We build special machines, and our customers still load their rotary transfer machines by hand.
We need a vision-guided robot loading cell with conveyors, to be delivered with each such host machine.

1. Work: round steel blanks, 18 to 32 mm in diameter, 60 to 200 mm long, up to 1.3 kg. They arrive loose in four rows, each at least 100 mm wide.
2. Flow: blanks enter and finished parts leave at the front. The host stands behind the cell and takes blanks at any tilt. Rejects leave on the left and samples on the right, without a stop.
3. Pace: one blank every 10 s.
4. Handling: 12 kg at the tool face, its centre of mass up to 100 mm from the face's centre; reach 1,250 mm from the robot's middle at conveyor height; repeat within 0.2 mm. Tool face to ISO 9409-1-50-4-M6, for customers' own grippers.
5. The robot is to be our own build. Drives, gear units and controls may be bought.
6. The two front conveyors carry 70 kg each at up to 20 m/min, at a working height of 850 to 1,050 mm.
7. Safety: nobody may reach the running robot (ISO 13857). The host closes the rear; its door switch and stop circuit must link with ours. A lost blank stays inside, and operators can see in. A gripped blank stays held if air or power fails.
8. Site: machining hall with oil mist; cabinet to IP54; 400 V three-phase, 6 kW; air at 6 bar.
9. Floor space 6.6 x 4.3 m; mass up to 1,600 kg.
10. Volume 40 cells a year; making cost up to €95,000 each.
11. We have turning, milling, grinding, gear cutting, sawing, laser, press brake, welding and paint in house. Suppliers cast, forge, mould, extrude, print, thermoform, stamp, harden and plate.

## Design

## What sets the sizes

- **Tool load:** 12 kg (118 N) at 1,250 mm, and 100 mm from the face.
- **Lost blank:** at 260 deg/s and 1.65 m radius it leaves at 7.5 m/s, with 0.5 x 1.3 x 7.5² = 37 J. J2 at 240 deg/s and 1.58 m adds 6.6 m/s square to that: 65 J, and J3 can add more.
- **Main conveyor:** (700 N of blanks + 33 N of belt) x 0.3 friction = 220 N of pull.
- **People:** through an opening of up to 120 mm an arm reaches 850 mm.

## One arm between two lines

| Choice | Taken | Rejected, and why |
|---|---|---|
| Handling | six-axis arm | A four-axis arm can't tilt a blank. A linear gantry needs 2.5 m of beam and columns in front of the host. |
| Conveying | belt on a slider bed | Three rollers under a 60 mm blank mean a 20 mm pitch: 113 rollers in 2.26 m. |
| Vision | two fixed cameras, 0.9 m over the belt | A camera on the wrist makes the arm stop to look, within the 10 s. |
| Guard | sheet with polycarbonate windows | 40 mm mesh lets an 18 mm bar through endways. |

The infeed runs to the rear on the arm's left and the outfeed to the front on its right. Two narrow cross belts serve rejects and samples. The 640 mm pedestal puts the shoulder at 1,090 mm. With the fingers at the belt the wrist is at about 1,160 mm, so little reach is lost to height.

## Torque, axis by axis

Links of 640 mm and hypot(700, 195) = 727 mm, with the shoulder 75 mm ahead of J1, reach 1,442 mm. J1 to J3 have a spur stage ahead of a hollow cycloidal reducer; J4 to J6 have spur and hypoid stages. Efficiencies are taken as 0.85 and 0.6. Link masses are estimates.

| Axis | Needs | Motor and gears give |
|---|---|---|
| J1 | about 55 kg m² to full speed in 0.55 s: 454 Nm | 4.8 x 119 x 0.85 = 485 Nm |
| J2 | 118 N x 1.275 m = 150 Nm load + 380 Nm links | 5.7 x 119 x 0.85 = 577 Nm |
| J3 | 106 Nm load + 94 Nm links | 2.4 x 114 x 0.85 = 233 Nm |
| J4 | 118 N x 0.175 m = 21 Nm | 1.3 x 66.7 x 0.6 = 52 Nm |
| J5 | 21 Nm | 0.56 x 79.2 x 0.6 = 26.6 Nm |
| J6 | 118 N x 0.1 m = 12 Nm | 0.56 x 49.5 x 0.54 = 15 Nm, with a bevel pair more |

The reducers are rated at 600 Nm (J1, J2) and 260 Nm (J3). J4's crossed-roller bearing sees about 133 Nm, or 2 x 133 / 0.085 + 300 N = 3.4 kN, against 29.5 kN static. The upper arm, taken as a 144 x 66 mm box with 7 mm walls, sees 1,400 Nm / 96 cm³ = 15 MPa at J2's peak. In the pedestal's column, 2,000 Nm gives about 14 MPa beside the hand hole.

The spur stage comes first because its backlash is then divided by the reducer. At J1, 0.16 mm on a 51 mm radius, divided by 63, is 0.06 mm at 1,250 mm.

## Cables through turning joints

An outside hose pack would swing over the belts, so the harness runs through the hollow reducers. The 22.5 mm bundle has 5 mm all round in J1's tube. It loops down the pedestal and is clamped near the foot. This leaves about 1.17 m to take J1's ±170 degrees: 145 deg/m, where the cables are ordered for 360.

Air and sensor lead cross J6 in a rotary union. Springs close the gripper and air opens it: 2 x 160 N x 0.2 friction = 64 N against a 12.8 N blank. At full speed and reach J1 also pulls the blank outward with 1.3 x 7.5² / 1.65 = 44 N and J2 with 1.3 x 6.6² / 1.58 = 36 N, together more than that friction, before any braking. Vees in the fingers centre the bar.

## Belts, beds and lanes

A 610 mm belt gives three lanes of 138 mm and one of about 116. The pull of 220 N on a 45 mm radius needs 10 Nm. The worm gearmotor is rated at 24 Nm at 50 Hz, about 45 rpm. At 20 m/min, 71 rpm, its power leaves 24 x 45 / 71 = 15 Nm; the top is 90 rpm, 25 m/min. Crowned drums keep the belt in the middle, and jack screws at the tail tension it. All four conveyors share gearmotor, bearings, end plates and drum discs, which serves the cost aim.

## Keeping people out of reach

The tunnels over the belts are 440 to 600 mm long, too short by themselves. The controller therefore also keeps arm and blank 900 mm behind the guard's front face, at least 915 mm from the front tunnels' mouths and 1,022 mm from the left one's. The panels end 170 mm over the floor.

Panels are 2 mm sheet, stiffened by their folds. A third millimetre would add about 40 kg on 5.2 m² of face.

## Forty sets a year

| Pieces | Material | Process, and what it asks |
|---|---|---|
| Base, turret | cast iron | sand cast, milled; 3 mm stock, drafted sides |
| Upper arm, elbow, forearm, wrist | aluminium A356 | sand cast with cores, whose prints leave through openings that are needed anyway |
| J1 housing, gear case, motor plate | aluminium 6061-T6 | milled from block or plate |
| Spur gears | 16MnCr5 | hobbed, case-hardened, bore ground |
| Arm covers | PA12 | powder printed; seven moulds for 40 shots a year wouldn't pay |
| Conveyor rails | aluminium 6063-T6 | extruded, sawn, drilled |
| Drums, shafts | S235 | turned |
| Stands, gantry, posts | S235 square tube | sawn, welded |
| Panels, ducts, cabinet | DC01 | laser, brake |
| Panes; tunnels | polycarbonate | routed; bent hot |

Reducers, hypoid sets, motors, bearings, gripper, cameras, controller and cabinet cooler are bought. J1 and J2 share a reducer type, J5 and J6 a motor.

## Building and servicing it

The conveyors are set up first, then the welded pedestal is anchored. The arm is built on an open stand, then lowered with its cable loop first; the loop's clamp is screwed to its stand through the hand hole. Two dowels return the arm to its taught points after it has been lifted. Gantry, posts, panels, ducts and cabinet follow. Panels come off by screws from inside. A cable loop in the forearm lets the wrist be plugged in outside it.

## Check against the brief

| Need | Verdict |
|---|---|
| Blanks, four rows | sizes met: vees hold 14 to 36 mm, narrowest lane about 116 mm; the fourth row is open at the belt's edge and needs a fifth guide, which leaves (610 - 5 x 20) / 4 = 127 mm a lane |
| Flow, any tilt | flow met by layout; J4 ±190, J5 ±180 and J6 ±450 degrees serve any tilt, but reach to the host's loading points has to be worked out |
| 10 s | to be tested with the arm capped for the 6 kW: J1's three swings take about 3 s at full acceleration |
| 12 kg, 1,250 mm | not shown: J2 needs 530 of 577 Nm on estimated masses; the links must be weighed and the sum redone |
| 0.2 mm | to be tested; J1's spur stage accounts for 0.06 |
| ISO tool face, own arm | met |
| 70 kg, 20 m/min | met: 10 of about 15 Nm at 20 m/min |
| Working height | met: 946 mm |
| Nobody reaches the arm | **missed** in the places listed below |
| Host's door and stops | met: two-channel circuits through one plug |
| Lost blank, view | view met; blank **missed**: it can leave by the slot over the panels, the gap under them and the right side; the 4 mm panes to be tested at the fastest path's energy, 65 J or more |
| Grip without air or power | met at rest; with J1 and J2 both at full speed the pull can exceed the friction, so the springs must be stronger or the arm slower, by a sum that counts braking and oil |
| IP54 | to be tested; the robot controller has louvres and must be ordered to IP54 too |
| 6 kW | to be tested: branch ratings add up to 9.7 kVA if all pull at once; the controller must cap the arm's acceleration to keep the cell within 6 kW, at some cost in pace |
| Floor space | met: 5.72 x 3.85 m; 5.96 m wide with the mains plug |
| 1,600 kg | 1,400 kg estimated; to be weighed |
| €95,000 | not costed: quotes and shop hours must be added up; served by shared drives, printed covers and folded sheet |

Weak spots, with what must change before release. The model still lacks all of these changes, the fifth lane guide, the stronger springs or slower arm for the grip, and the cap on the arm's acceleration for the 6 kW:

- The 110 mm slot between the left panels and their duct lies 640 mm from the arm's zone, not 850. It needs a closing strip, and so does the slot over the front panels, since a blank fits through both.
- The 139 mm slot beside the infeed's apron and the 170 mm gap under the panels are wider than the 120 mm that the 850 mm distance covers. Like every other gap in the guard but the tunnels, both must be closed to under 18 mm, or the thinnest blank still slips out.
- The right side is only partly filled by cabinet and controller, and no zone limit faces it. It needs a fence of sheet and panes before the cell runs, and a zone limit at least 850 mm inside that fence, since a hand can reach up into the belt's tunnel from below. Beside the belt the tunnel must be narrowed from 126 mm to 120 at most. The fence takes part of the 200 kg left.
- A blank might also fly out through a tunnel or over the 2 m guard. This has to be worked out from the arm's paths, and the arm slowed wherever it could happen.
- Fully stretched with 12 kg, J2 needs about 630 Nm, above its rating: the controller must allow short moves only. The peaks of J1 to J3 (1,200, 1,400 and 520 Nm) are at least twice their reducers' ratings and must be agreed with the maker.
- J2 and J3 at opposed ends of their ranges twist the cables by more than the 360 deg/m they are rated for. Those poses lie outside the working zone, and the controller must bar them.
- J3 to J6 have no fixed stops and rely on the controller's monitoring; the buffers at J1 and J2 are for slow overtravel. Stops must be sized for full speed (about 570 J at J1), or the monitoring proven to replace them.

design.py (build123d, millimetres) builds the pieces and their assembly, and ends with product, the parts list, where each made piece names the folder of its shop programs. Its other words: bodies: what moves as one, the first standing still; joins: how the copies of a body hold; joints: a tree, each at 0 in the pose drawn; stops: copies that meet at the end of a range; couples: gears, screws, belts and cables; cables: drawn only; order: each copy with the way it comes from, and how far; show: about six seconds of the product at work; stands: false if it is held, hung or bolted down; mounted: what a wall, door or bench holds; carries: the load of its use; yearly: how many are made in a year; spec: the ratings, loads, sizes and flows of such a product; drives: what moves each axis; tools: tool points with their payload; tolerances: datums, sizes and fits that matter, by piece. Part 1 of 7:

FILE: design.py
"""Vision-guided loading cell: a 12 kg six-axis arm, four belt conveyors, camera gantry, guard and cabinet."""

import math
from bisect import bisect
from contextlib import contextmanager
from functools import cache
from itertools import accumulate
from types import SimpleNamespace as Size

from build123d import *


# ---------------------------------------------------------------- arm: axes and pose
ARM_X, ARM_Y, PEDESTAL_H = -38, 1500, 640
J2_AHEAD, J2_HEIGHT, UPPER_ARM, J4_RISE, FOREARM, FLANGE = 75, 450, 640, 195, 700, 75
POSE = Size(j1=100, j2=15, j3=47, j4=0, j5=28, j6=0)  # from the zero marks: upper arm upright, forearm level
RANGE = Size(j1=(-170, 170), j2=(-90, 145), j3=(-275, 180), j4=(-190, 190), j5=(-180, 180), j6=(-450, 450))

# Servo motors: flange square, pilot, bolt circle, shaft and key, lengths to the ends of stator, brake and encoder
SERVO_110 = Size(name="Servo 110", side=110, flange=10, pilot=95, pcd=130, screw=8, screws=4, collar=13, shaft=19, seat=17, key=6, end=6, stator=90, brake=120, length=145)
SERVO_110_LONG = Size(**{**vars(SERVO_110), "name": "Servo 110 long", "stator": 105, "brake": 135, "length": 155})  # J2, which carries the arm
SERVO_80 = Size(name="Servo 80", side=80, flange=7, pilot=70, pcd=90, screw=5, screws=4, collar=13, shaft=16, seat=17, key=5, end=5, stator=76, brake=104, length=128)
SERVO_60 = Size(name="Servo 60", side=60, flange=6, pilot=50, pcd=70, screw=4, screws=4, collar=24, shaft=11, seat=12, key=4, end=4, stator=62, brake=86, length=106)
SERVO_40 = Size(name="Servo 40", side=40, flange=5, pilot=30, pcd=46, screw=4, screws=2, collar=16, shaft=8, seat=10, key=3, end=3, stator=88, brake=114, length=136)
SERVO_PILOT = 2.5
KEY_DEPTH = {3: 1.4, 4: 1.8, 5: 2.3, 6: 2.8}  # hub keyways to DIN 6885

# Hollow cycloidal reducers with their spur stage; z = 0 is the seat of the case, the output looks up
LARGE = Size(name="Large", od=190, flange=20, spigot=150, pcd=172, screw=8, screw_len=60, sink=18, out=134, top=25, out_pcd=108, out_screw=10, out_len=55, out_sink=12,
             bore=42, shaft=56, hub=80, hub_pilot=48, hub_pcd=66, tube=38, chamber=124, module=1.5, wheel=68, pinion=36, ratio=63, motor=SERVO_110)
SMALL = Size(name="Small", od=150, flange=16, spigot=118, pcd=136, screw=6, screw_len=55, sink=20, out=106, top=21, out_pcd=86, out_screw=8, out_len=50, out_sink=10,
             bore=34, shaft=44, hub=66, hub_pilot=38, hub_pcd=54, tube=30, chamber=94, module=1.5, wheel=52, pinion=26, ratio=57, motor=SERVO_80)
JOINT_WALL, SPIGOT_DEEP, GEAR_TOP, GEAR_W, CHAMBER_DEEP, OUT_PILOT, O_RING_AT = 62, 24, 33, 14, 52, 3, 12
BACKLASH, PILOT_PLAY = 0.08, 0.06
LIP_SEAL_W = 4
# Two screws draw a harness clamp's cap across its gap onto a slit rubber liner, round whose bore the cables lie side by side
HARNESS = {"J5": 7, "J2": 10, "J3": 9, "J4": 7, "lead": 3, "J6": 7, "hose": 4}  # diameters, in their order round the bundle
CLAMP = Size(t=10, lift=4, wall=4.5, gap=1.5, long=68, mounts=[(7, -28), (7, 28)], squeeze=0.5)
LARGE_CLAMP = Size(name="Large", bore=28, liner=22, bundle=22.5, cables=list(HARNESS))  # under J1, on the pedestal's foot
SMALL_CLAMP = Size(name="Small", bore=25, liner=19, bundle=19.2, cables=[name for name in HARNESS if name != "J2"])  # at J2 and J3
SHIM_T = 1  # nominal: each shim is chosen in steps of 0.05, or ground, to set its gear's mounting distance or its bearings' preload
# Each gear room has a plug to fill it and one to drain it; its flat joints get liquid gasket, and the screws that end in it thread sealant
GREASE = Size(plug=8, way=6.8, j1=(30, -46), j4=45, wrist=41, tilt=(24, 37))

# Base: four M16 bolts, J1 housing on four M12
BASE_FOOT = Size(x=340, y=380, corner=36, t=24, spot=22)
BASE_BOLTS = [(x, y) for x in (-130, 130) for y in (-160, 160)]
BASE_FIXTURE = [(x, y) for x in (-70, 70) for y in (-160, 160)]  # for the screws that hold the casting while it is milled
BASE_FRONT, BASE_REAR, BASE_HALF, BASE_R, BASE_H = 125, -160, 122, 35, 188
HOUSING_BOLTS = [(x, y) for x in (-135, 100) for y in (-97, 97)]
BASE_DOWELS, HOUSING_DOWELS = [(0, -160), (0, 160)], [(-147, -74), (112, 76)]  # the arm goes back to its taught points after service
DOWEL_SLOT = Size(w=8, long=10, deep=12)  # a first dowel or a pilot centres a piece, and the dowel that clocks it stands in a slot that points there
J1_SEAT = BASE_H + JOINT_WALL
PORT = Size(z=108, w=190, h=130, t=5, frame=40, insert=18, window=(140, 108), corner=12, deep=32, seat_low=32, screws=[(x, y) for x in (-85, 85) for y in (-55, 55)], plugs=[(-36, -18), (36, -18)], cells=(0, 36))
BOARD = Size(w=64, h=30, t=1.6, posts=[(-27, 0), (27, 0)], lift=8, cells=(0, 9), outlets=[(8.5 * (k - 2.5), -9) for k in range(6)])  # an outlet for each encoder
STOCK = 3  # machining allowance on castings
DRAFT = 1.5

# Turret: outlines as circles (x, z, radius) that a band is drawn round
J2_SEAT, J2_MOTOR_DROP = -90, 15
TURRET_FACE = J2_SEAT + JOINT_WALL
TURRET_FOOT = Size(low=J1_SEAT + 22, top=322, plan=[(0, 0, 116), (-96, -25, 24), (0, 0, 116), (135, -25, 24)])
TURRET_UPRIGHT = [(75, 450, 101), (-42, 458, 36), (-50, 385, 38), (-30, 322, 30), (118, 322, 30), (140, 382, 35)]
TURRET_POCKETS = [[(-46, 392, 14), (-32, 326, 14), (12, 326, 14), (-8, 372, 14)], [(50, 328, 14), (98, 328, 14)], [(146, 368, 13)], [(-45, 459, 14)]]  # keep the walls even
TURRET_COVER = [(0, [(75, 450, 101), (-42, 458, 36), (-50, 385, 38), (140, 382, 35)]), (58, [(85, 450, 92), (-66, 468, 43), (-62, 392, 45), (138, 386, 39)]),
                (118, [(103, 456, 74), (-95, 483, 38), (-68, 396, 44), (140, 388, 38)]), (183, [(130, 455, 47), (-92, 478, 30), (-62, 396, 36), (146, 386, 31)])]
TURRET_COVER_FACE = Size(x=125, y=-470, r=622)
TURRET_TOP_HOLES = Size(r=101, angles=(-20, -6, 6, 20), thread=5, deep=9)  # in a row over the J2 axis, for a user's cable clamps
TURRET_COVER_SCREWS = [(157, 374), (-72, 385), (-15, 505), (86, 540)]
J1_DOG, J1_STOP = (135, -25), (-135, 25)  # hard stops: an M16 head meets a buffer just past the range
BUFFER = Size(d=23, h=20, thread=22)
J2_DOG_R, J2_STOPS = 135, (-101, 156)
COVER_WALL = 3
WELL_NOTCH = 7  # opens a screw's well where the skin outside it would run out to a feather edge

# Upper arm: rows (along, rear, front, outer, inner, fullness, parting)
UPPER_MID, SHOULDER_RIM, ELBOW_RIM, UPPER_WALL = -138, -188, -172, 7
UPPER_ROWS = [(-95, -95, 95, -48, 22, 4, 0), (10, -95, 95, -48, 22, 4, 0), (130, -118, 42, -48, 22, 4, 0), (320, -146, -2, -44, 22, 4, 0),
              (500, -128, 12, -30, 26, 3.6, 0), (630, -77, 73, -20, 42, 3.2, 0), (714, -74, 74, -20, 42, 3.2, 0)]
SHOULDER_PAD, ELBOW_PAD, PAD_RIM = [(0, 0, 76)], [(0, 640, 58), (-48, 535, 48)], 18
ARM_PADS = Size(at=[(-62, 330), (-50, 205)], side=46, top=25, thread=6)  # on the inner face, for a user's valves and clamps
DOG_PAD_HOLE = (-42, 128)  # beside the J2 stop screw, on the same pad
SHOULDER_CAP_SCREWS = [(0, 67), (67, 0), (0, -67), (-67, 0)]
ELBOW_CAP_SCREWS = [(21, 684), (46, 623), (-42, 665), (-35, 498), (-85, 522)]
ELBOW_CAP_NOTCHES = [(angle, 10) for angle in (65, -25, 150, -70, -160)]  # the way out of each well, and the height of its sill

# Elbow, from the J3 axis; x runs along the forearm
J3_SEAT = -65
ELBOW_FACE = J3_SEAT + JOINT_WALL
ELBOW_WEB, ELBOW_NECK = [(0, 0, 79), (82, -28, 30), (128, 90, 28)], [(126, 84, 27), (126, 170, 29), (102, 170, 22), (100, 80, 22)]
ELBOW_ROOM = Size(x=90, long=42, pad=[(0, 170, 30), (0, 130, 14), (40, 130, 16), (42, 165, 14)])  # bulge of the J4 gear room under the pad
ELBOW_POCKET = [(101, 6, 13), (127, 88, 16), (124, 108, 14), (102, 106, 13), (80, 68, 13)]  # open toward the upper arm; keeps the walls even
J3_COVER = [(0, [(0, 0, 77), (80, -26, 30), (80, 26, 30)]), (60, [(0, 0, 75), (79, -25, 30), (79, 25, 30)]), (112, [(3, 0, 68), (78, -23, 30), (78, 23, 30)]), (135, [(10, 0, 54), (74, -18, 26), (74, 18, 26)])]
J3_COVER_SCREWS = [(-60, 27), (-60, -27), (26, -61), (74, 49)]
J4 = Size(rear=75, front=178, rear_d=176, front_d=150, bore=124, lid_seat=8, room=126, wall=142, wall_hole=92, bearing=152, seal=167, seal_d=130, sleeve=110, sleeve_tight=0.08, journal=100, journal_len=13, land=78, teeth=128, ring=118, tube=40, tube_seal=47,
          slant=20, pinion_x=120, offset=25, pad=100, recess=18, pocket=20, case=22, module=1, wheel=64, pinion=24, ratio=25, lid=150, lid_pcd=138, cap=27, cap_pcd=163)
J4_CASE = [(-29, -31, 12), (69, -31, 12), (69, 31, 12), (-29, 31, 12)]
J4_CASE_SCREWS, J4_DOWELS = [(-31, -33), (-31, 33), (72, -36), (72, 36)], [(-14, -37), (-14, 37)]
J4_DOWEL_POSITION = 0.02  # they put the pinion shaft's two bearings in line, so each pair is reamed in one set-up with its bearing seat
J4_COVER = [(0, J4_CASE), (45, [(-14, -25, 20), (66, -28, 15), (66, 28, 15), (-14, 25, 20)]), (92, [(12, -21, 19), (64, -24, 15), (64, 24, 15), (12, 21, 19)]),
            (113, [(26, -14, 16), (60, -16, 14), (60, 16, 14), (26, 14, 16)])]
J4_COVER_SCREWS, J4_COVER_NOTCHES = [(2, -34), (2, 34), (-31, 0)], [(-115, 84), (115, 84), (180, 35)]
J4_CAP_SILL, J4_CAP_ENTRY = 10, Size(x=6, y=70, w=36)  # the harness's notch runs through the whole rim

# Crossed roller bearings: bore, outside, width, roller circle, bolt circles, screws
J4_BEARING = Size(bore=55, od=120, w=15, race=85, inner=65, outer=105, screw=5, n=8)
J5_BEARING = Size(bore=35, od=95, w=15, race=66, inner=45, outer=83, screw=4, n=6)
J6_BEARING = Size(bore=20, od=70, w=12, race=42, inner=28, outer=57, screw=3, n=6)
# Each gear shaft runs in two preloaded bearings; the one close behind a hypoid pinion's head goes on over the tips of its teeth
TAPER = Size(bore=20, od=42, w=15, cup=12, shoulder=25, tight=0.012)  # 32004 X, on k5 journals
ANGULAR = Size(bore=12, od=28, w=8, land=17.5, shoulder=17, abutment=23)  # 7001 A
# A wrist pinion is located by a clamped pair at its head, and its tail bearing floats, so the aluminium case can grow without taking the preload away
HEAD_BEARING = Size(bore=15, od=32, w=9, land=20.5, shoulder=19, abutment=26.5)  # 7002 A, two face to face
TAIL_BEARING = Size(bore=12, od=28, w=8, land=17.5, groove=1, shoulder=17, room=1)  # 6001, and its end room
SHAFT_NUT = Size(pitch=1, od=25, w=5, face=21, slot=(4, 2))  # DIN 981 KM 2, M15 x 1
BEARING_SLEEVE = Size(bore=27, play=0.1, bell=43, bell_bore=39, bell_len=17.5, prongs=13, flats=42)
IDLER = Size(inner=33, outer=62, pilot=76, end=92.5)  # where the J6 bevel pinion's bearings begin and its pilot and spline end, from the wrist's centre
SPLINE = Size(d=12, module=0.8, teeth=13, tight=0.015)  # DIN 5480 12 x 0.8 x 13 behind a press-fitted pilot: 47 MPa on the flanks at J6's peak torque
# Hypoid sets: the head's pitch diameter and its ends from the ring's axis, the pinion's axis and the ring's back from the wrist's centre, the ring's toothed radii
J4_HYPOID = Size(head=16, ends=(36, 56), addendum=1.25, band=(44, J4.ring / 2))  # tips of 18.5 pass the 20 mm cone
J5_HYPOID = Size(head=12, ends=(25, 43), addendum=0.9, band=(33, 44), axis=76, back=64)  # tips of 13.8 pass the bearings and the thread of their nut
J6_HYPOID = Size(head=12, ends=(18, 36), addendum=0.9, band=(28, 38), axis=80, back=93)  # each wrist pinion's tips stay 2.2 clear of those of the other ring

# Forearm and wrist, from the J3 axis along the J4 axis
FORE_ROWS = [(162, -60, 60, -60, 60, 2, 0), (188, -64, 64, -64, 64, 2, 0), (235, -64, 60, -60, 60, 2.2, 0), (290, -76, 50, -55, 55, 2.8, 0),
             (345, -87, 44, -55, 55, 3.5, 0), (445, -94, 42, -55, 55, 3.8, 0), (480, -110, 42, -55, 55, 4, 0), (500, -111, 42, -55, 55, 4, 0)]
FORE_END, FORE_WALL, FORE_ROOM, FORE_BORE = 495, 5, (192, 478), 44
FORE_MOUTH = [(0, 0, 20), (-33, 36, 8), (-67, 36, 8), (-67, -36, 8), (-33, -36, 8)]
MOTOR_PLATE = Size(t=14, outline=[(8, -21, 34), (8, 21, 34), (-77, 21, 34), (-77, -21, 34)], hole=36, dowels=[(8, -38), (8, 38)], screws=[(-74, -47), (-74, 47)])
WRIST_ROOT = FORE_END + MOTOR_PLATE.t
WRIST_SCREWS, WRIST_LONG_SCREW = [(-11, -45), (-11, 45), (26, -25), (26, 25)], (-104, 0)
WRIST_ROWS = [(504, -112, 42, -55, 55, 4, 0), (528, -112, 42, -55, 55, 4, 0), (560, -110, 10, -51, 51, 4, 0), (596, -107, -22, -49, 49, 4, 0),
              (630, -107, -33, -52, 52, 4.5, 0), (665, -107, -33, -58, 58, 5, 0), (698, -107, -33, -60, 60, 5, 0), (760, -107, -33, -60, 60, 5, 0)]
WRIST = Size(inner=-41, outer=-99, flange=525, flange_y=-20, step=545, swing=92, well=92, well_floor=-63, z=21, bearing=643, module=1, wheel=36, pinion=20,
             clock=22, j5_ratio=44, j6_ratio=20, bevel_ratio=1.375)
WRIST_ROOM = Size(end=610, outline=[(-55, -22, 8), (-55, 22, 8), (-75, 22, 7), (-75, -22, 7)], way=[(-68.5, -1, 5)], wheel=44, pinion=26, deep=18, nut=7)
WRIST_COVER = Size(t=8, edge=2, outline=[(700, 0, 57), (625, 26, 20), (625, -26, 20)], screws=[(752, 0), (726, 45), (726, -45), (674, 45), (674, -45), (618, 0)])
TILT_ROWS = [(-34, -40, 28, -34, 34, 3, 0), (4, -41, 36, -36, 36, 3, 0), (34, -41, 41, -41, 41, 2.2, 0), (65, -41, 41, -41, 41, 2, 0)]
TILT = Size(front=60, bore=48, floor=-20, hollow=28, hub=58, side=-39, gear=13.2)
WRIST_TUBE = Size(bore=11, stem=14, end=67, slot=(4, 5))  # the slot in its end keeps the rotary union's stator from turning
UNION = Size(d=22, neck=7, disc=10, spindle=8, spigot=5, port=2, lead=8, play=0.2)  # carries air and sensor lines across J6
TOOL_COIL = Size(start=548, pitch=36, r=22, y=8, turns=2, apart=5)  # hose and lead are coiled before the hand: 345 mm, of which J5 at either end takes 250
WRIST_SEAL, J5_SEAL, J6_SEAL = (15, 21, 3), (60, 72, 6), (36, 50, 7)  # lip seals: shaft, outside, width
TOOL_FLANGE = Size(d=63, pcd=50, screw=6, dowel=6, recess=31.5, recess_deep=6, sink=9.5, hollow=16)  # ISO 9409-1-50-4-M6, with both its pilots; the heads of its own screws lie under the recess
# The hand takes blanks of 16 to 36 mm and up to 1.5 kg: its lips open to 42, its vees close on a lying bar down to 13, and its springs hold 2 x 160 N x 0.2 = 64 N
GRIPPER = Size(adapter=28, spigot=4, bore=24, x=24, y=76, h=64, screws=[(0, -22), (0, 22)], sink=21, flange_sink=22.5, jaw_y=26, stroke=16, newtons=160,
               finger=46, finger_w=16, lip=5, vee=7, vee_deep=2, vee_half=6)

# Pedestal
PEDESTAL = Size(tube=219, wall=8, foot=330, t=20, top=(390, 440), corner=50, anchors=270, gusset=10, drain=30)
# The harness hangs into the column in a loop that lies on the foot, and rises from its clamp along J1's axis: that length takes J1's twist
LOOP = Size(width=84, clamp=80, mouth=[(0, 0, 50), (-50, 0, 50)])  # between its legs; the clamp's underside over the floor; the slot in the pedestal's top
CLAMP_STAND = Size(w=80, h=75, t=10, corner=2)
HAND_HOLE = Size(d=120, z=120, screws=[(0, -70), (0, 70)])  # in the column's far side, for the clamp's screws
HOLE_COVER = Size(arc=80, h=160, t=2, corner=5)

# ---------------------------------------------------------------- conveyors; x runs toward the drive end, z = 0 on the pulleys' axes
WIDE = Size(name="Wide", belt=610, span=2260, beds=2, bed_screws=3, wall=12, height=900, leg=665, beam=230, ties=(-930, -600, -340, 0, 340, 600, 930), blocks=(50, 300, 430, 740))
CROSS = Size(name="Cross", belt=190, span=2080, beds=1, bed_screws=4, wall=52, height=754, leg=640, beam=545, ties=(-400, 400), blocks=(200, 560))
CONVEYORS = {"infeed": (WIDE, -1040, 335, 90), "outfeed": (WIDE, 910, 250, -90), "left cross": (CROSS, -1822, 1738, 0), "right cross": (CROSS, 1665, 1738, 0)}
DRUM_D, DRUM_WALL, BELT_T, JOURNAL, BELT_GAP = 88, 4, 2, 20, 5
PULLEY = Size(crown=0.5, shaft=25, disc=81, disc_t=12, seat=14, play=0.06)  # the outer quarters of each drum fall by the crown, which keeps the belt in the middle
RAIL = Size(w=25, low=-38, top=42, short=60, tie=(60, 15), tie_pitch=36)
END_PLATE = Size(t=10, back=205, nose=62, h=80, slots=(115, 165), arm=85, edge=25)
TAKE_UP = (-8, 24)  # how far a tail pulley slides inward and outward: 1.3 % of a wide belt's length
FLANGE_UNIT = Size(long=113, wide=60, bolts=90, t=12, hub=25.5, insert=(2.3, 33.3), rim=28, grub=28.5)  # UCFL204
TENSIONER = Size(at=245, long=40, t=12, h=40, jack=(6, 13), jack_len=60, head=4)
GEARBOX = Size(face=49, w=78, holes=32, worm=-30, drop=285, motor=112, arm_t=4)
STAND = Size(tube=60, wall=3, low=62, under=60, plate=(80, 150, 6), pitch=50, foot_t=16)
FOOT_LUG = 75  # from the stem to the anchor, which a drill reaches past the leg
APRON = Size(t=2, flange=60, low=100, under=60, wing=98)  # closes the guard under a belt: no gap round it is over 180 mm, ISO 13857
BLOCK = Size(w=60, h=50, short=78, long=126)
TUNNEL = Size(t=4, wide=(450, 144), cross=(600, 156), low=-30)  # length, height over the pulleys' axes
SIDE_TUNNEL = (440, 156, -235)  # fills the left guard's opening down to the stand's beams, and leaves a slot of 106 over the belt
LANES = Size(y=(295, 137, -21, -179), w=20, h=15, low=51, start=-1182, end=85, knob=-1172, bridge=-430, top=130, t=8, hanger=40, nut=(30, 34, 6), bush=(8, 15.2))
BED_T, NOSE_T, SENSOR_ARM_T, SENSOR_POST = 2, 3, 12, 90
BED_SCREW = Size(edge=7.5, end=35, sink=0.1)  # countersunk under the belt's edges
END_SENSOR = Size(t=6, shelf=45, long=160, out=75, cell=(-100, 37))  # the beam passes 12 mm over the belt, under the top of the smallest blank
STATION = Size(holes=(290, 330), at=85, out=92, shelf=116, box=(165, 70, 56), t=8)

# ---------------------------------------------------------------- gantry
GANTRY = Size(tube=80, wall=4, top=2085, mid=1236, at=740, arms=(-155, 180), arm=418, flange=(200, 80, 10), camera=288, plate_t=6, pad_t=12)

# ---------------------------------------------------------------- guard
POST = Size(tube=60, wall=3, low=70, plate=10, cap=130, cap_t=8, bolts=50, screw=16, front=(720, 1700), left=(700, 1680), spare=(895, 1155))
FRONT_Y, LEFT_X = 62, -1978
FRONT_POSTS, LEFT_POSTS = (LEFT_X, -1525, -590, 475, 1375, 1810), (FRONT_Y, 756, 1497, 1993, 2810)
PANEL = Size(t=2, deep=32, lip=26, gap=2, low=170, top=1790, sill=1100, head=1730, margin=60, frame_margin=50, grip=945, trim=61)  # the gap over the floor is under 180, ISO 13857
WIDE_OPENING, CROSS_OPENING = Size(bar=1050, leg=34, low=640), Size(bar=915, leg=54, low=510)  # a frame's bar over its belt, and the width and lower end of its legs
SAFE_ZONE = Size(front=900, left=-1400, floor=780)
PANE = Size(t=4, lap=22, pitch=250, stud=15, washer=(18, 1.2))  # held all round on flush studs, no further apart than the pitch
GRIP = (90, 40)
SOLE = Size(w=130, long=300, t=15, offset=33, pitch=104, plate=(120, 140), earth=(42, 58))
DUCT = Size(t=2, low=1900, h=100, front=-50, back=145, left=-2047, right=1865, split=-47, side_split=1760, end=2900, mouth=1690)

# ---------------------------------------------------------------- cabinet
CABINET = Size(x=1975, y=50, deep=618, wide=645, plinth=170, top=1885, t=2, lip=28, rim=24, door=22, plinth_t=3, bolt=34, anchor=50)
CHEEK = Size(inset=12, frame=55, screw=34, end=90)  # the screwed-on side wall that carries the cooler; the roof plate has the same inset
ENTRY = Size(y=370, z=235, w=360, h=44, pitch=20, cables=(5, 5, 9, 7, 7, 9, 9, 7, 12, 5, 7, 9, 9, 9, 14, 16, 8))  # cable entry
COOLER = Size(x=330, w=330, low=800, top=1650, deep=130, hood=20, gasket=(266, 730, 10), groove=2, hole=7, screws=[(x, z) for x in (-140, 140) for z in (-390, 390)])  # holes for M6 to ISO 273 coarse
MOUNTING = Size(w=520, h=1500, t=3, z=1030, lift=25, screws=[(x, y) for x in (-240, 240) for y in (-720, 720)])
BREAKER = (54, 90, 70)  # three poles
DEVICES = {"Vision computer": ((200, 150, 80), [(110, 580)]), "Circuit protector": ((72, 100, 70), [(-170, 580)]), "Power supply": ((85, 125, 125), [(-170, 370)]), "Controller rack": ((220, 110, 90), [(80, 370)]),
           "Safety relay": ((45, 110, 115), [(-180, 160), (-133, 160)]), "Contactor": ((55, 90, 100), [(-80, 160), (10, 160)]), "Main breaker": ((90, 130, 80), [(130, 180)]),
           "Branch breaker": (BREAKER, [(x, -50) for x in (-180, -125, -70, -15, 55, 110)]), "Controller breaker": (BREAKER, [(165, -50)]),
           "Inverter": ((75, 150, 140), [(-165 + 110 * k, -270) for k in range(4)]), "Terminal rail": ((420, 50, 50), [(0, -560)])}
CONTROLLER = Size(x=2090, y=730, deep=450, wide=600, h=1100)
HOST_PLUG = Size(x=2250, y=1400, w=60, h=43, long=72, wall=4, recess=12, gland=(26, 25))  # lies behind the controller, where the host machine's cable meets it
CONSOLE = Size(x=1992, y=-128, tube=50, wall=3, foot=110, t=8, top=1000, tray=(235, 90), tray_t=5, apron=130, inlet=60, socket=690)

EDGE_BREAK = 0.3  # on cut edges that a hand meets; blanks that are too large to tumble are brushed on both sides
STEEL, SHEET, ALU, CAST_ALU = "mild steel S235", "steel DC01", "aluminium 6061-T6", "aluminium A356"
GREY, PANEL_GREY, DUCT_GREY = "#c4c4bd paint", "#b4b4ad paint", "#deddd2 paint"
WHITE, BLACK, YELLOW = "#e6e6e3 paint", "#1c1c1e paint", "#f2c811 paint"


# ================================================================ modelling aids
def section(x, y0, y1, z0, z1, n, mid, slope, side):
    """The outline across X at x: y0 to y1 wide at height mid, z0 to z1 high. n: 2 an ellipse, 3 full, 6 nearly square; (above, below) if they differ. Both halves lean in from mid by slope, the draft."""
    y, half, edges = (y0 + y1) / 2, (y1 - y0) / 2, []
    for high, power in zip((z1 - mid, z0 - mid), n if isinstance(n, tuple) else (n, n)):
        if abs(high) < 1e-6:
            edges.append(Edge.make_line((x, y1, mid), (x, y0, mid)))
            continue
        lean = min(slope * abs(high), 0.6 * half)
        turns = [k * math.pi / 400 for k in range(401)]
        rise = [abs(math.sin(t)) ** (2 / power) if 0 < k < 400 else 0 for k, t in enumerate(turns)]
        fine = [Vector(x, y + (half - lean * r) * math.copysign(abs(math.cos(t)) ** (2 / power), math.cos(t)), mid + high * r) for t, r in zip(turns, rise)]
        run = [0, *accumulate((b - a).length for a, b in zip(fine, fine[1:]))]
        spots = [(bisect(run, s := run[-1] * k / 12) - 1, s) for k in range(1, 12)]
        points = [fine[0], *(fine[i] + (fine[i + 1] - fine[i]) * ((s - run[i]) / (run[i + 1] - run[i])) for i, s in spots), fine[-1]]
        ways = [Vector(0, -lean, way * high).normalized() * (run[-1] / 12) for way in (1, -1)]
        edges.append(Edge.make_spline(points, ways, parameters=list(range(13)), scale=False))
    return Wire([edges[side < 0], Edge.make_line((x, y0, mid), (x, y1, mid))] if side else edges)


def rounded(s, depth, how):
    """Rows that close the end s over depth: a "dome", a barrel about "y" or "z" (which narrows at its tip, for draft), or "flat" with an edge of that radius."""
    x, y0, y1, z0, z1, n, mid = s
    y, out = (y0 + y1) / 2, []
    for f in (0.12, 0.2, 0.3, 0.4, 0.5, 0.6, 0.7, 0.8, 0.87, 0.93, 0.97, 0.99, 1):
        fy, fz = {"dome": (f, f), "y": (1, f), "z": (f, 1 - (1 - f) ** 4 * 1.3), "flat": (1, 1)}[how]
        edge = abs(depth) * (1 - f) * (how == "flat")
        out.append((x + depth * (1 - math.sqrt(1 - f * f)), y + (y0 - y) * fy + edge, y + (y1 - y) * fy - edge, mid + (z0 - mid) * fz + edge, mid + (z1 - mid) * fz - edge, n, mid))
    return out


def even(rows):
    """Rows at even steps, on curves that pass through the given ones and never overshoot them: a loft through uneven sections bulges."""
    flat = [(*r[:5], *(r[5] if isinstance(r[5], tuple) else (r[5], r[5])), r[6]) for r in rows]
    steps = [math.hypot(b[0] - a[0], max(abs(v - u) for u, v in zip(a[1:5], b[1:5]))) for a, b in zip(flat, flat[1:])]
    rates = [[(v - u) / h for u, v in zip(a, b)] for a, b, h in zip(flat, flat[1:], steps)]
    slopes = [rates[0], *([2 * p * q / (p + q) if p * q > 0 else 0 for p, q in zip(a, b)] for a, b in zip(rates, rates[1:])), rates[-1]]
    out, count = [], min(max(round(sum(steps) / 15), 20), 40)
    for i in range(count):
        s, k = i * sum(steps) / (count - 1), 0
        while k < len(steps) - 1 and s > steps[k]:
            s, k = s - steps[k], k + 1
        t, h = s / steps[k], steps[k]
        r = [(1 + 2 * t) * (1 - t) ** 2 * a + t * (1 - t) ** 2 * h * p + t * t * (3 - 2 * t) * b + t * t * (t - 1) * h * q for a, b, p, q in zip(flat[k], flat[k + 1], slopes[k], slopes[k + 1])]
        out.append((*r[:5], (r[5], r[6]), r[7]))
    return out


def laid(rows, wall, start, end, past):
    rows = [(*r[:5], r[5] if len(r) > 5 else 2.5, r[6] if len(r) > 6 else (r[3] + r[4]) / 2) for r in rows]
    if wall:
        slope = lambda k, i: (rows[min(k + 1, len(rows) - 1)][i] - rows[max(k - 1, 0)][i]) / (rows[min(k + 1, len(rows) - 1)][0] - rows[max(k - 1, 0)][0])
        rows = [(r[0], *(r[i] + wall * math.hypot(1, slope(k, i)) * (1 if i % 2 else -1) for i in range(1, 5)), *r[5:]) for k, r in enumerate(rows)]
    for way, how in ((1, start), (-1, end)):
        first, rest = (rows[0], rows[1:]) if way > 0 else (rows[-1], rows[-2::-1])
        first = (first[0] + way * (wall if how else -past * bool(wall)), *first[1:])
        rows = ((rounded(first, way * max(how[0] - wall, 1), how[1]) if how else [first]) + rest)[::way]
    return even(rows)


def body(rows, wall=0.0, start=None, end=None, side=0, past=1.0, draft=1.5, at=Plane.XY):
    """A smooth solid along X through rows (x, y0, y1, z0, z1, n, mid); n and mid may be left off; mid = z0 (a flat bottom) is for solid bodies with square or dome ends only.
    start, end: (depth, "dome", "y", "z" or "flat") closes that end inside the first or last x, round or with an edge radius, and the next row lies further in than depth; None cuts it square and leaves it open.
    With wall: the room inside, which runs past an open end. side: 1 or -1 gives only what lies above or below mid; a room then reaches 1 past it, so that a half shell is the one less the other. at: where X, Y and Z lie."""
    rows = [(*r[:6], r[6] - side * bool(wall)) for r in laid(rows, wall, start, end, past)]
    near = [(rows[max(k - 1, 0)], rows[min(k + 1, len(rows) - 1)]) for k in range(len(rows))]
    steep = [min(math.hypot(1, max(abs(b[1] - a[1]), abs(b[2] - a[2])) / (b[0] - a[0])), 4) for a, b in near]
    return Solid.make_loft([at * section(*r, math.tan(math.radians(draft)) * s, side) for r, s in zip(rows, steep)])


ABOVE, BELOW = (Align.CENTER, Align.CENTER, Align.MIN), (Align.CENTER, Align.CENTER, Align.MAX)
PITCH = {3: 0.5, 4: 0.7, 5: 0.8, 6: 1, 8: 1.25, 10: 1.5, 12: 1.75, 16: 2}
CLEAR = {3: 3.4, 4: 4.5, 5: 5.5, 6: 6.6, 8: 9, 10: 11, 12: 13.5, 16: 17.5}
SINK = {3: 6.5, 4: 8, 5: 9.5, 6: 11, 8: 14.5, 10: 17.5, 12: 20}
CENTRE = [(0, 0)]


def circle_of(n, pcd, start=0, at=(0, 0)):
    """n points on a bolt circle."""
    return [(at[0] + pcd / 2 * math.cos(a), at[1] + pcd / 2 * math.sin(a)) for a in (math.radians(start + 360 * k / n) for k in range(n))]


def drill(plane, points, d, depth):
    """Holes that go down from a plane."""
    with Locations(plane), Locations(*points):
        Cylinder(d / 2, depth, align=BELOW, mode=Mode.SUBTRACT)


def counterbore(plane, points, screw, sink, depth):
    drill(plane, points, CLEAR[screw], depth)
    drill(plane, points, SINK[screw], sink)


def seat(plane, d, depth, at=(0, 0), lead=0.5):
    """A bore with a lead-in chamfer."""
    add(turned([(0, 0), (d / 2 + lead, 0), (d / 2, -lead), (d / 2, -depth), (0, -depth)], plane.location * Pos(*at)), mode=Mode.SUBTRACT)


def face_off(plane):
    """Takes away all that stands above a plane."""
    with Locations(plane):
        Box(2000, 2000, 400, align=ABOVE, mode=Mode.SUBTRACT)


def draft_end(plane):
    """Slopes an end of a casting away from the parting, which lies along the plane's x."""
    fall = 300 * math.tan(math.radians(DRAFT))
    roof = Plane(plane.origin, x_dir=plane.y_dir, z_dir=plane.x_dir) * outline([(-300, -fall), (0, 0), (300, -fall), (300, 200), (-300, 200)])
    extrude(roof, 300, both=True, mode=Mode.SUBTRACT)


def outline(points):
    return Face(Wire.make_polygon([(*p, 0) for p in points]))


def turned(profile, place=Location()):
    """A profile of (radius, z) turned about z."""
    return Solid.revolve(Face(Wire.make_polygon([(r, 0, z) for r, z in profile])), 360, Axis.Z).moved(place)


def tube_profile(bore, d, low, top, edge=0.5):
    return [(bore / 2, low), (d / 2 - edge, low), (d / 2, low + edge), (d / 2, top - edge), (d / 2 - edge, top), (bore / 2, top)]


def band(circles, grow=0):
    """The outline of a band drawn round circles (x, y, radius) that are listed anticlockwise."""
    circles = [(Vector(x, y), r + grow) for x, y, r in circles]
    if len(circles) == 1:
        return Face(Wire.make_circle(circles[0][1], Plane(circles[0][0])))
    pairs = list(zip(circles, circles[1:] + circles[:1]))
    turns = [math.atan2((b - a).Y, (b - a).X) - math.acos((r - s) / (b - a).length) for (a, r), (b, s) in pairs]
    edges = []
    for k, ((a, r), (b, s)) in enumerate(pairs):
        on = lambda centre, radius, turn: centre + Vector(math.cos(turn), math.sin(turn)) * radius
        sweep = (turns[k] - turns[k - 1]) % math.tau
        edges += [Edge.make_three_point_arc(*(on(a, r, turns[k - 1] + sweep * f) for f in (0, 0.5, 1))), Edge.make_line(on(a, r, turns[k]), on(b, s, turns[k]))]
    return Face(Wire(edges))


def slot_ends(pivot, spot):
    """The centres of the two ends of a dowel's slot."""
    reach = (Vector(*pivot) - Vector(*spot)).normalized() * (DOWEL_SLOT.long - DOWEL_SLOT.w) / 2
    return [(spot[0] + way * reach.X, spot[1] + way * reach.Y) for way in (-1, 1)]


def dowel_slot(plane, pivot, spot):
    extrude(plane * band([(*end, DOWEL_SLOT.w / 2) for end in slot_ends(pivot, spot)]), -DOWEL_SLOT.deep, mode=Mode.SUBTRACT)


def corners(w, h, r, at=(0, 0)):
    """The four circles of a rounded rectangle."""
    return [(at[0] + sx * (w / 2 - r), at[1] + sy * (h / 2 - r), r) for sx, sy in ((1, -1), (1, 1), (-1, 1), (-1, -1))]


def drafted(circles, plane, low, top, grow=0, draft=DRAFT):
    """A band from low to top above a plane, which narrows by the draft on the way."""
    shrink = abs(top - low) * math.tan(math.radians(draft))
    return Solid.make_loft([(plane.offset(low) * band(circles, grow)).outer_wire(), (plane.offset(top) * band(circles, grow - shrink)).outer_wire()], ruled=True)


def flowing(sections, plane, way=1, wall=0):
    """A smooth body through bands (height, circles); with a wall, the room inside it, open at the first."""
    heights = [sections[0][0] - bool(wall), *(h for h, _ in sections[1:-1]), sections[-1][0] - wall]
    return Solid.make_loft([(plane.offset(way * h) * band(circles, -wall)).outer_wire() for h, (_, circles) in zip(heights, sections)])


def hollow_cover(outer, room, plane, points, way=1):
    """A cover with pillars inside, each with a well for an M4 screw that bears on a 4 mm foot."""
    places = [plane.location * Pos(*point) * Rot(90 - 90 * way, 0, 0) for point in points]
    add(outer)
    add(room - [turned([(0, -2), (6.5, -2), (6.5, 200), (0, 200)], place) for place in places], mode=Mode.SUBTRACT)
    add([turned([(0, -1), (2.25, -1), (2.25, 4), (4.25, 4), (4.25, 200), (0, 200)], place) for place in places], mode=Mode.SUBTRACT)


def open_wells(points, notches):
    """Notches that lead out of a cover's wells, each at an angle and from a sill upward."""
    for spot, (angle, sill) in zip(points, notches):
        with Locations(Pos(*spot, sill) * Rot(0, 0, angle)):
            Box(20, WELL_NOTCH, 30, align=(Align.MIN, Align.CENTER, Align.MIN), mode=Mode.SUBTRACT)


def side_view(y):
    """Sketch plane at y whose axes are x and z; its normal is -y."""
    return Plane((0, y, 0), x_dir=(1, 0, 0), z_dir=(0, -1, 0))


def end_view(x):
    """Sketch plane at x whose axes are y and z; its normal is +x."""
    return Plane((x, 0, 0), x_dir=(0, 1, 0), z_dir=(1, 0, 0))


def flipped(plane):
    """The same plane, seen from behind: x stays, y turns round."""
    return Plane(plane.origin, x_dir=plane.x_dir, z_dir=-plane.z_dir)


def mirrored(points):
    return [(x, -y) for x, y in points]


def bend_radius(t):
    return t if t < 8 else 1.5 * t


def folded(path, t, plane, length):
    """Sheet bent along a path, with the metal on the path's left."""
    r, path = bend_radius(t), [Vector(*p) for p in path]
    ways = [(b - a).normalized() for a, b in zip(path, path[1:])]
    lefts = [Vector(-w.Y, w.X) for w in ways]
    inner = [p + (a + b) * (t / (1 + a.dot(b))) for p, a, b in zip(path, lefts[:1] + lefts, lefts + lefts[-1:])]
    face = Face(Wire.make_polygon(path + inner[::-1]))
    for k in range(1, len(path) - 1):
        left = ways[k - 1].cross(ways[k]).Z > 0
        for point, radius in ((path[k], r + t if left else r), (inner[k], r if left else r + t)):
            face = face.fillet_2d(radius, [min(face.vertices(), key=lambda v: (Vector(v) - point).length)])
    return Solid.extrude(plane * face, plane.z_dir * length)


def tray(w, h, deep, t):
    """A sheet lying on z = 0 with four edges folded up and relieved corners."""
    for long, wide, view in ((w, h, side_view), (h, w, lambda v: end_view(-v))):
        add(folded([(-long / 2, deep), (-long / 2, 0), (long / 2, 0), (long / 2, deep)], t, view(wide / 2 - 3 * t), wide - 6 * t))


def break_edges(sheet, t, size):
    """Chamfers a sheet's cut edges on both sides; small holes, for screws, studs and clinch nuts, stay square."""
    if size:
        cut = {face for face in sheet.faces() if 2 * face.area < t * sum(edge.length for edge in face.edges())}
        skin = {edge for face in sheet.faces() if face not in cut for edge in face.edges()}
        rims = skin & {edge for face in cut for edge in face.edges()}
        chamfer([edge for edge in sheet.edges() if edge in rims and not (edge.is_closed and edge.radius < 7.5)], size)


def box_tube(side, wall, length):
    """Square tube along z from 0."""
    with BuildSketch() as section_:
        RectangleRounded(side, side, 2 * wall)
        RectangleRounded(side - 2 * wall, side - 2 * wall, wall, mode=Mode.SUBTRACT)
    extrude(section_.sketch, length)


def teeth(module, count):
    """Involute spur outline, 20 degrees, with a tooth on +x."""
    pitch, angle = module * count / 2, math.radians(20)
    base, tip, root = pitch * math.cos(angle), pitch + module, pitch - 1.25 * module
    involute = lambda r: math.tan(math.acos(base / r)) - math.acos(base / r)
    half = lambda r: (math.pi * module / 2 - BACKLASH) / (2 * pitch) + involute(pitch) - involute(max(r, base))
    at = lambda r, turn: Vector(r * math.cos(turn), r * math.sin(turn))
    start, step, edges = max(base, root), math.tau / count, []
    flank = (start, (start + tip) / 2, tip)
    for turn in (k * step for k in range(count)):
        edges += [Edge.make_three_point_arc(*(at(r, turn + way * half(r)) for r in flank)) for way in (-1, 1)]
        edges += [Edge.make_line(at(root, turn + way * half(start)), at(start, turn + way * half(start))) for way in (-1, 1) if start > root]
        edges += [Edge.make_three_point_arc(*(at(tip, turn + f * half(tip)) for f in (-1, 0, 1))),
                  Edge.make_three_point_arc(at(root, turn + half(start)), at(root, turn + step / 2), at(root, turn + step - half(start)))]
    return Face(Wire(edges))


def tapped(d, points, start, end, male=False):
    """Threads along z of a bought part."""
    return [{"male": male, "d": d, "pitch": PITCH[d], "from": [x, y, start], "to": [x, y, end]} for x, y in points]


# ================================================================ standard parts
# The arm's screws are class 12.9, the others 8.8; all that turn or shake get thread locker
CAP_HEAD = {3: (5.5, 2.5), 4: (7, 3), 5: (8.5, 4), 6: (10, 5), 8: (13, 6), 10: (16, 8), 12: (18, 10), 16: (24, 14)}  # ISO 4762: head, key
BUTTON_HEAD = {3: (5.7, 1.65, 2), 4: (7.6, 2.2, 2.5), 5: (9.5, 2.75, 3), 6: (10.5, 3.3, 4), 8: (14, 4.4, 5)}  # ISO 7380: head, height, key
NUT = {5: (8, 4.7), 6: (10, 5.2), 12: (18, 10.8), 16: (24, 14.8)}  # ISO 4032: flats, height
THIN_NUT_16, CLINCH_HOLE = 8, 6.4
PLAIN_WASHER = {10: (20, 2), 12: (24, 2.5)}  # ISO 7089
WASHER = {3: (12, 1), 4: (15, 1.2), 5: (20, 1.5), 6: (24, 1.6), 8: (28, 4)}  # shaft end washers: outside, thickness
WIDE_WASHER = (24, 2)  # ISO 7093, M8


def shank(d, length):
    return [(0, -length), (d / 2 - 0.6, -length), (d / 2, 0.6 - length), (d / 2, 0)]


def key_socket(top, key, depth):
    with BuildSketch(Plane.XY.offset(top)) as socket:
        RegularPolygon(key / 2, 6, major_radius=False)
    extrude(socket.sketch, -depth, mode=Mode.SUBTRACT)


def make_cap_screw(d, length):
    head, key = CAP_HEAD[d]
    with BuildPart() as part:
        add(turned(shank(d, length) + [(head / 2, 0), (head / 2, 0.9 * d), (head / 2 - 0.1 * d, d), (0, d)]))
        key_socket(d, key, 0.55 * d)
    return part.part


def make_button_screw(d, length):
    head, high, key = BUTTON_HEAD[d]
    with BuildPart() as part:
        add(turned(shank(d, length) + [(head / 2, 0), (head / 2, 0.15 * high), (0.45 * head, 0.4 * high), (0.23 * head, high), (0, high)]))
        key_socket(high, key, 0.6 * high)
    return part.part


def make_set_screw(d, length):
    with BuildPart() as part:
        add(turned(shank(d, length) + [(0, 0)]))
        key_socket(0, d / 2, 0.4 * d)
    return part.part


def make_jack_screw():
    """Its head pushes on the end plate."""
    with BuildPart() as part:
        with BuildSketch():
            RegularPolygon(NUT[6][0] / 2, 6, major_radius=False)
        extrude(amount=TENSIONER.head)
        add(turned(shank(6, TENSIONER.jack_len) + [(0, 0)]))
    return part.part


def make_nut(d, high=None):
    with BuildPart() as part:
        with BuildSketch():
            RegularPolygon(NUT[d][0] / 2, 6, major_radius=False)
            Circle(d / 2, mode=Mode.SUBTRACT)
        extrude(amount=high or NUT[d][1])
    return part.part


def make_end_washer(d, size=None):
    outside, t = size or WASHER[d]
    with BuildPart() as part:
        Cylinder(outside / 2, t, align=ABOVE)
        Hole(d / 2 + {10: 0.25, 12: 0.5}.get(d, 0.2))
    return part.part


def make_dowel(d, length):
    with BuildPart() as part:
        add(turned(tube_profile(0, d, 0, length, d / 10)))
    return part.part


def make_sleeve(bore, d, length):
    with BuildPart() as part:
        add(turned(tube_profile(bore, d, 0, length, 0.3)))
    return part.part


def make_o_ring(bore, cord):
    with BuildPart() as part:
        Torus((bore + cord) / 2, cord / 2)
    return part.part


def make_angular_inner(b):
    with BuildPart() as part:
        Cylinder(b.land / 2, b.w, align=ABOVE)
        Hole(b.bore / 2)
    return part.part

def make_angular_outer(b):
    """With the row of balls, which lies 0.3 under the ring's faces."""
    balls, ring, w = b.land / 2 + 0.3, b.abutment / 2, b.w
    with BuildPart() as part:
        add(turned([(balls, 0.3), (ring, 0.3), (ring, 0), *tube_profile(0, b.od, 0, w, 0.3)[1:5], (ring, w), (ring, w - 0.3), (balls, w - 0.3)]))
    return part.part


def ball_track(b, play):
    """The inner ring's skin with its deep groove, in which the balls keep the outer ring."""
    r = b.land / 2 + play
    return [(r, 0), (r, b.w / 4), (r - b.groove, b.w / 2), (r, 3 * b.w / 4), (r, b.w)]


def make_deep_groove_inner(b):
    with BuildPart() as part:
        add(turned([(b.bore / 2, 0), *ball_track(b, 0), (b.bore / 2, b.w)]))
    return part.part


def make_deep_groove_outer(b):
    """With the row of balls."""
    with BuildPart() as part:
        add(turned(tube_profile(0, b.od, 0, b.w, 0.3)[1:5] + ball_track(b, 0.05)[::-1]))
    return part.part


def make_shaft_nut():
    """z = 0 is the face that bears on the inner ring."""
    n, bore = SHAFT_NUT, HEAD_BEARING.bore / 2
    with BuildPart() as part:
        add(turned([(bore, 0), (n.face / 2, 0), (n.od / 2, 1.2), (n.od / 2, n.w), (bore, n.w)]))
        with PolarLocations(n.od / 2, 4):
            Box(2 * n.slot[1], n.slot[0], n.w, align=ABOVE, mode=Mode.SUBTRACT)
    return part.part


def taper_track(z):
    """The radius of the cup's raceway; z = 0 is the cone's back face."""
    return TAPER.od / 2 - 2 - z * math.tan(math.radians(13))


def make_taper_cone():
    """With its rollers."""
    t, rollers_from, rollers_to, rib = TAPER, TAPER.w - TAPER.cup, TAPER.w - 1, TAPER.shoulder / 2
    with BuildPart() as part:
        add(turned([(t.bore / 2, 0), (rib + 1.5, 0), (taper_track(rollers_from) - 0.05, rollers_from), (taper_track(rollers_to) - 0.05, rollers_to), (rib, rollers_to), (rib, t.w), (t.bore / 2, t.w)]))
    return part.part


def make_taper_cup():
    t, front = TAPER, TAPER.w - TAPER.cup
    with BuildPart() as part:
        add(turned([(taper_track(front), front), *tube_profile(0, t.od, front, t.w)[1:5], (taper_track(t.w), t.w)]))
    return part.part


def make_stop_buffer():
    with BuildPart() as part:
        add(turned(shank(16, BUFFER.thread) + [(BUFFER.d / 2, 0), (BUFFER.d / 2, BUFFER.h - 1), (BUFFER.d / 2 - 1, BUFFER.h), (0, BUFFER.h)]))
        key_socket(BUFFER.h, 8, 8)
    return part.part


def make_clamp_liner(c):
    """Drawn as free: it stands into the clamp's bore and into the cables."""
    with BuildPart() as part:
        Cylinder(c.bore / 2 + CLAMP.squeeze, CLAMP.t, align=ABOVE)
        Hole(c.liner / 2)
        Box(1, c.bore, CLAMP.t, align=(Align.CENTER, Align.MIN, Align.MIN), mode=Mode.SUBTRACT)
    return part.part


def make_lip_seal(bore, d, w):
    """Open toward the grease at z = 0; the lip is drawn as free, 0.2 into its shaft."""
    inner, outer = bore / 2, d / 2
    with BuildPart() as part:
        add(turned([(outer, 0), (outer, w), (inner + 0.8, w), (inner - 0.2, w / 2), (inner - 0.2, w / 4), (inner + 1, w / 4), (inner + 1.3, w - 1), (outer - 1, w - 1), (outer - 1, 0)]))
    return part.part


def make_sunk_screw(d, length):
    with BuildPart() as part:
        add(turned(shank(d, length)[:-1] + [(d / 2, -0.62 * d), (1.12 * d, 0), (0, 0)]))
        key_socket(0, BUTTON_HEAD[d][2], 0.4 * d)
    return part.part


def make_pane_stud():
    with BuildPart() as part:
        add(turned([(0, 0), (2.5, 0), (2.5, PANE.stud - 0.6), (1.9, PANE.stud), (0, PANE.stud)]))
    return part.part


def make_pane_nut():
    washer, t = PANE.washer
    with BuildPart() as part:
        with BuildSketch():
            RegularPolygon(NUT[5][0] / 2, 6, major_radius=False)
        extrude(amount=t + NUT[5][1])
        Cylinder(washer / 2, t, align=ABOVE)
        Hole(2.5)
    return part.part


def make_clinch_nut():
    with BuildPart() as part:
        add(turned([(2.5, -0.9), (CLINCH_HOLE / 2, -0.9), (CLINCH_HOLE / 2, 0), (4.35, 0), (4.35, 2), (2.5, 2)]))
    return part.part


# ================================================================ arm: bought drives
def servo_screws(m, at=(0, 0)):
    return circle_of(m.screws, m.pcd, 45, at)


def servo_body(m, low, top):
    """A length of a motor's square body, fluted at the corners for the flange screws."""
    with BuildSketch(Plane.XY.offset(-low)) as section_:
        RectangleRounded(m.side, m.side, m.side / 8)
        with Locations(*circle_of(4, m.pcd, 45)):
            Circle(SINK[m.screw] / 2 + 1, mode=Mode.SUBTRACT)
    extrude(section_.sketch.faces().sort_by(SortBy.AREA)[-1], low - top)


def make_servo_stator(m):
    with BuildPart() as part:
        extrude(band(corners(m.side, m.side, m.side / 12)), -m.flange)
        Cylinder(m.pilot / 2, SERVO_PILOT, align=ABOVE)
        chamfer(part.edges().sort_by(Axis.Z)[-1], 0.5)
        servo_body(m, m.stator, m.flange)
        drill(Plane.XY, servo_screws(m), CLEAR[m.screw], m.flange)
        drill(Plane.XY.offset(-m.flange), CENTRE, 0.5 * m.side + 1, m.stator)
        Hole(m.shaft / 2 + 2.2)
    return part.part


def make_servo_rotor(m):
    collar, end = m.shaft / 2 + 2, m.collar + m.seat - 0.5
    with BuildPart() as part:
        add(turned([(0, 8 - m.length), (3, 8 - m.length), (3, 1 - m.brake), (m.shaft / 2, 1 - m.brake), (m.shaft / 2, 2 - m.stator), (m.side / 4, 2 - m.stator), (m.side / 4, -m.flange - 0.3),
                    (collar, -m.flange - 0.3), (collar, m.collar), (m.shaft / 2, m.collar), (m.shaft / 2, end - 0.5), (m.shaft / 2 - 0.5, end), (0, end)]))
        with Locations((m.shaft / 2 - 1, 0, m.collar + 1)):  # parallel key
            Box(0.8 + KEY_DEPTH[m.key], m.key - 0.03, m.seat - 3, align=(Align.MIN, Align.CENTER, Align.MIN))
        drill(Plane.XY.offset(end), CENTRE, m.end, 3 * m.end)
    return part.part


def make_servo_brake(m):
    with BuildPart() as part:
        servo_body(m, m.brake, m.stator)
        drill(Plane.XY, CENTRE, m.shaft + 0.4, m.brake)
    return part.part


def make_servo_encoder(m):
    with BuildPart() as part:
        with Locations((0, 0, -m.brake)):
            Cylinder(0.32 * m.side, m.length - m.brake, align=BELOW)
        fillet(part.edges().sort_by(Axis.Z)[0], 3)
        with Locations((-0.36 * m.side, 0, -m.brake)):  # keyed socket for power, brake and encoder
            Box(0.24 * m.side, 0.36 * m.side, 14, align=BELOW)
        drill(Plane.XY.offset(-m.brake), CENTRE, 6.4, m.length - m.brake - 7)
    return part.part


def case_screws(r):
    """The case's bolt circle, less the place where the pinion runs."""
    return circle_of(8, r.pcd)[1:]


def output_dowel(r):
    return circle_of(1, r.out_pcd, 22.5)


def input_bearing(r, play):
    """The input shaft's bearing, drawn as a collar that runs in a groove of the output."""
    return [(r.shaft / 2 + 3 * play, -4 - play), (r.shaft / 2 + 4 + play, -4 - play), (r.shaft / 2 + 4 + play, 4 + play), (r.shaft / 2 + 3 * play, 4 + play)]


def make_reducer_case(r):
    inner, spigot = r.out / 2 + 0.3, (r.spigot - PILOT_PLAY) / 2
    with BuildPart() as part:
        add(turned([(inner, -SPIGOT_DEEP), (spigot - 1, -SPIGOT_DEEP), (spigot, 1 - SPIGOT_DEEP), (spigot, -O_RING_AT - 1.7), (spigot - 2, -O_RING_AT - 1.7), (spigot - 2, 1.7 - O_RING_AT),
                    (spigot, 1.7 - O_RING_AT), (spigot, 0), *tube_profile(2 * inner, r.od, 0, r.flange)[1:]]))
        drill(Plane.XY.offset(r.flange), case_screws(r), r.screw, r.flange)
    return part.part


def make_reducer_output(r):
    with BuildPart() as part:
        add(turned(tube_profile(r.shaft + 0.6, r.out - PILOT_PLAY, -SPIGOT_DEEP, r.top) + input_bearing(r, 0.1)[::-1]))
        counterbore(flipped(Plane.XY.offset(-SPIGOT_DEEP)), circle_of(8, r.out_pcd), r.out_screw, r.out_sink, SPIGOT_DEEP + r.top)
        drill(Plane.XY.offset(r.top), output_dowel(r), 8, 10)
    return part.part


def make_reducer_input(r):
    with BuildPart() as part:
        add(turned([(r.bore / 2, -GEAR_TOP - 5), (r.hub_pilot / 2 - 0.5, -GEAR_TOP - 5), (r.hub_pilot / 2, -GEAR_TOP - 4.5), (r.hub_pilot / 2, -GEAR_TOP), (r.hub / 2, -GEAR_TOP),
                    (r.hub / 2, -SPIGOT_DEEP - 0.5), (r.shaft / 2, -SPIGOT_DEEP - 0.5), *input_bearing(r, 0), (r.shaft / 2, r.top - 2), (r.bore / 2, r.top - 2)]))
        drill(Plane.XY.offset(-SPIGOT_DEEP), circle_of(4, r.hub_pcd, 45), 5, GEAR_TOP - SPIGOT_DEEP)
    return part.part


def rollers(b, play):
    """The row of crossed rollers, drawn as a ridge on the inner ring and a track in the outer."""
    r, high = b.race / 2 + play, b.w / 6
    return [(r, b.w / 2 - high), (r + high, b.w / 2), (r, b.w / 2 + high)]


def make_roller_outer(b):
    with BuildPart() as part:
        add(turned(tube_profile(b.race + 0.5, b.od, 0, b.w) + rollers(b, 0.25)[::-1]))
        counterbore(Plane.XY.offset(b.w), circle_of(b.n, b.outer), b.screw, b.screw + 0.5, b.w)
    return part.part


def make_roller_inner(b):
    with BuildPart() as part:
        add(turned([(b.bore / 2, 0), (b.race / 2 - 0.25, 0), *rollers(b, -0.25), (b.race / 2 - 0.25, b.w), (b.bore / 2, b.w)]))
        drill(Plane.XY.offset(b.w), circle_of(b.n, b.inner, 180 / b.n), CLEAR[b.screw], b.w)
    return part.part


def rotor_thread(m):
    end = m.collar + m.seat - 0.5
    return tapped(m.end, CENTRE, end, end - 3 * m.end)


# The hypoid and bevel sets are bought lapped in pairs, since the shop can't cut such teeth; their pitch faces are drawn, rolling on each other
def make_j4_ring_gear():
    """z = 0 is the face of the bearing's inner ring, with a shim on it; the teeth look up."""
    b, back, face, (inner, outer) = J4_BEARING, J4.bearing - J4.wall + 2.5, J4.bearing - J4.teeth, J4_HYPOID.band
    with BuildPart() as part:
        add(turned([(FORE_BORE / 2, -b.w - 3), (b.bore / 2 - 0.5, -b.w - 3), (b.bore / 2, -b.w - 2.5), (b.bore / 2, SHIM_T), (J4.land / 2, SHIM_T), (J4.land / 2, back), (outer, back), (outer, face),
                    (inner, face), (inner - 2, 17), (FORE_BORE / 2, 17)]))
        drill(Plane.XY.offset(17), circle_of(b.n, b.inner, 180 / b.n), CLEAR[b.screw], 17)
    return part.part


def make_j4_hypoid_pinion():
    """Hypoid pinion, spur wheel and the two journals in one; z = 0 is the gear case's face."""
    journal, shoulder, low, head = (TAPER.bore + TAPER.tight) / 2, TAPER.shoulder / 2, -J4.recess, (J4_HYPOID.head - BACKLASH) / 2
    tip, neck = (end - J4.pad for end in J4_HYPOID.ends)
    with BuildPart() as part:
        add(turned([(0, tip), (head - 1, tip), (head, tip + 1), (head, neck), (journal, low - TAPER.w - 1), (journal, low), (shoulder, low), (shoulder, 0), (journal, 0),
                    (journal, TAPER.w - 0.5), (journal - 0.5, TAPER.w), (0, TAPER.w)]))
        extrude(Plane.XY.offset(-13) * teeth(J4.module, J4.wheel), 10)
    return part.part


PAIR_FRONT = WRIST.bearing - WRIST_ROOT
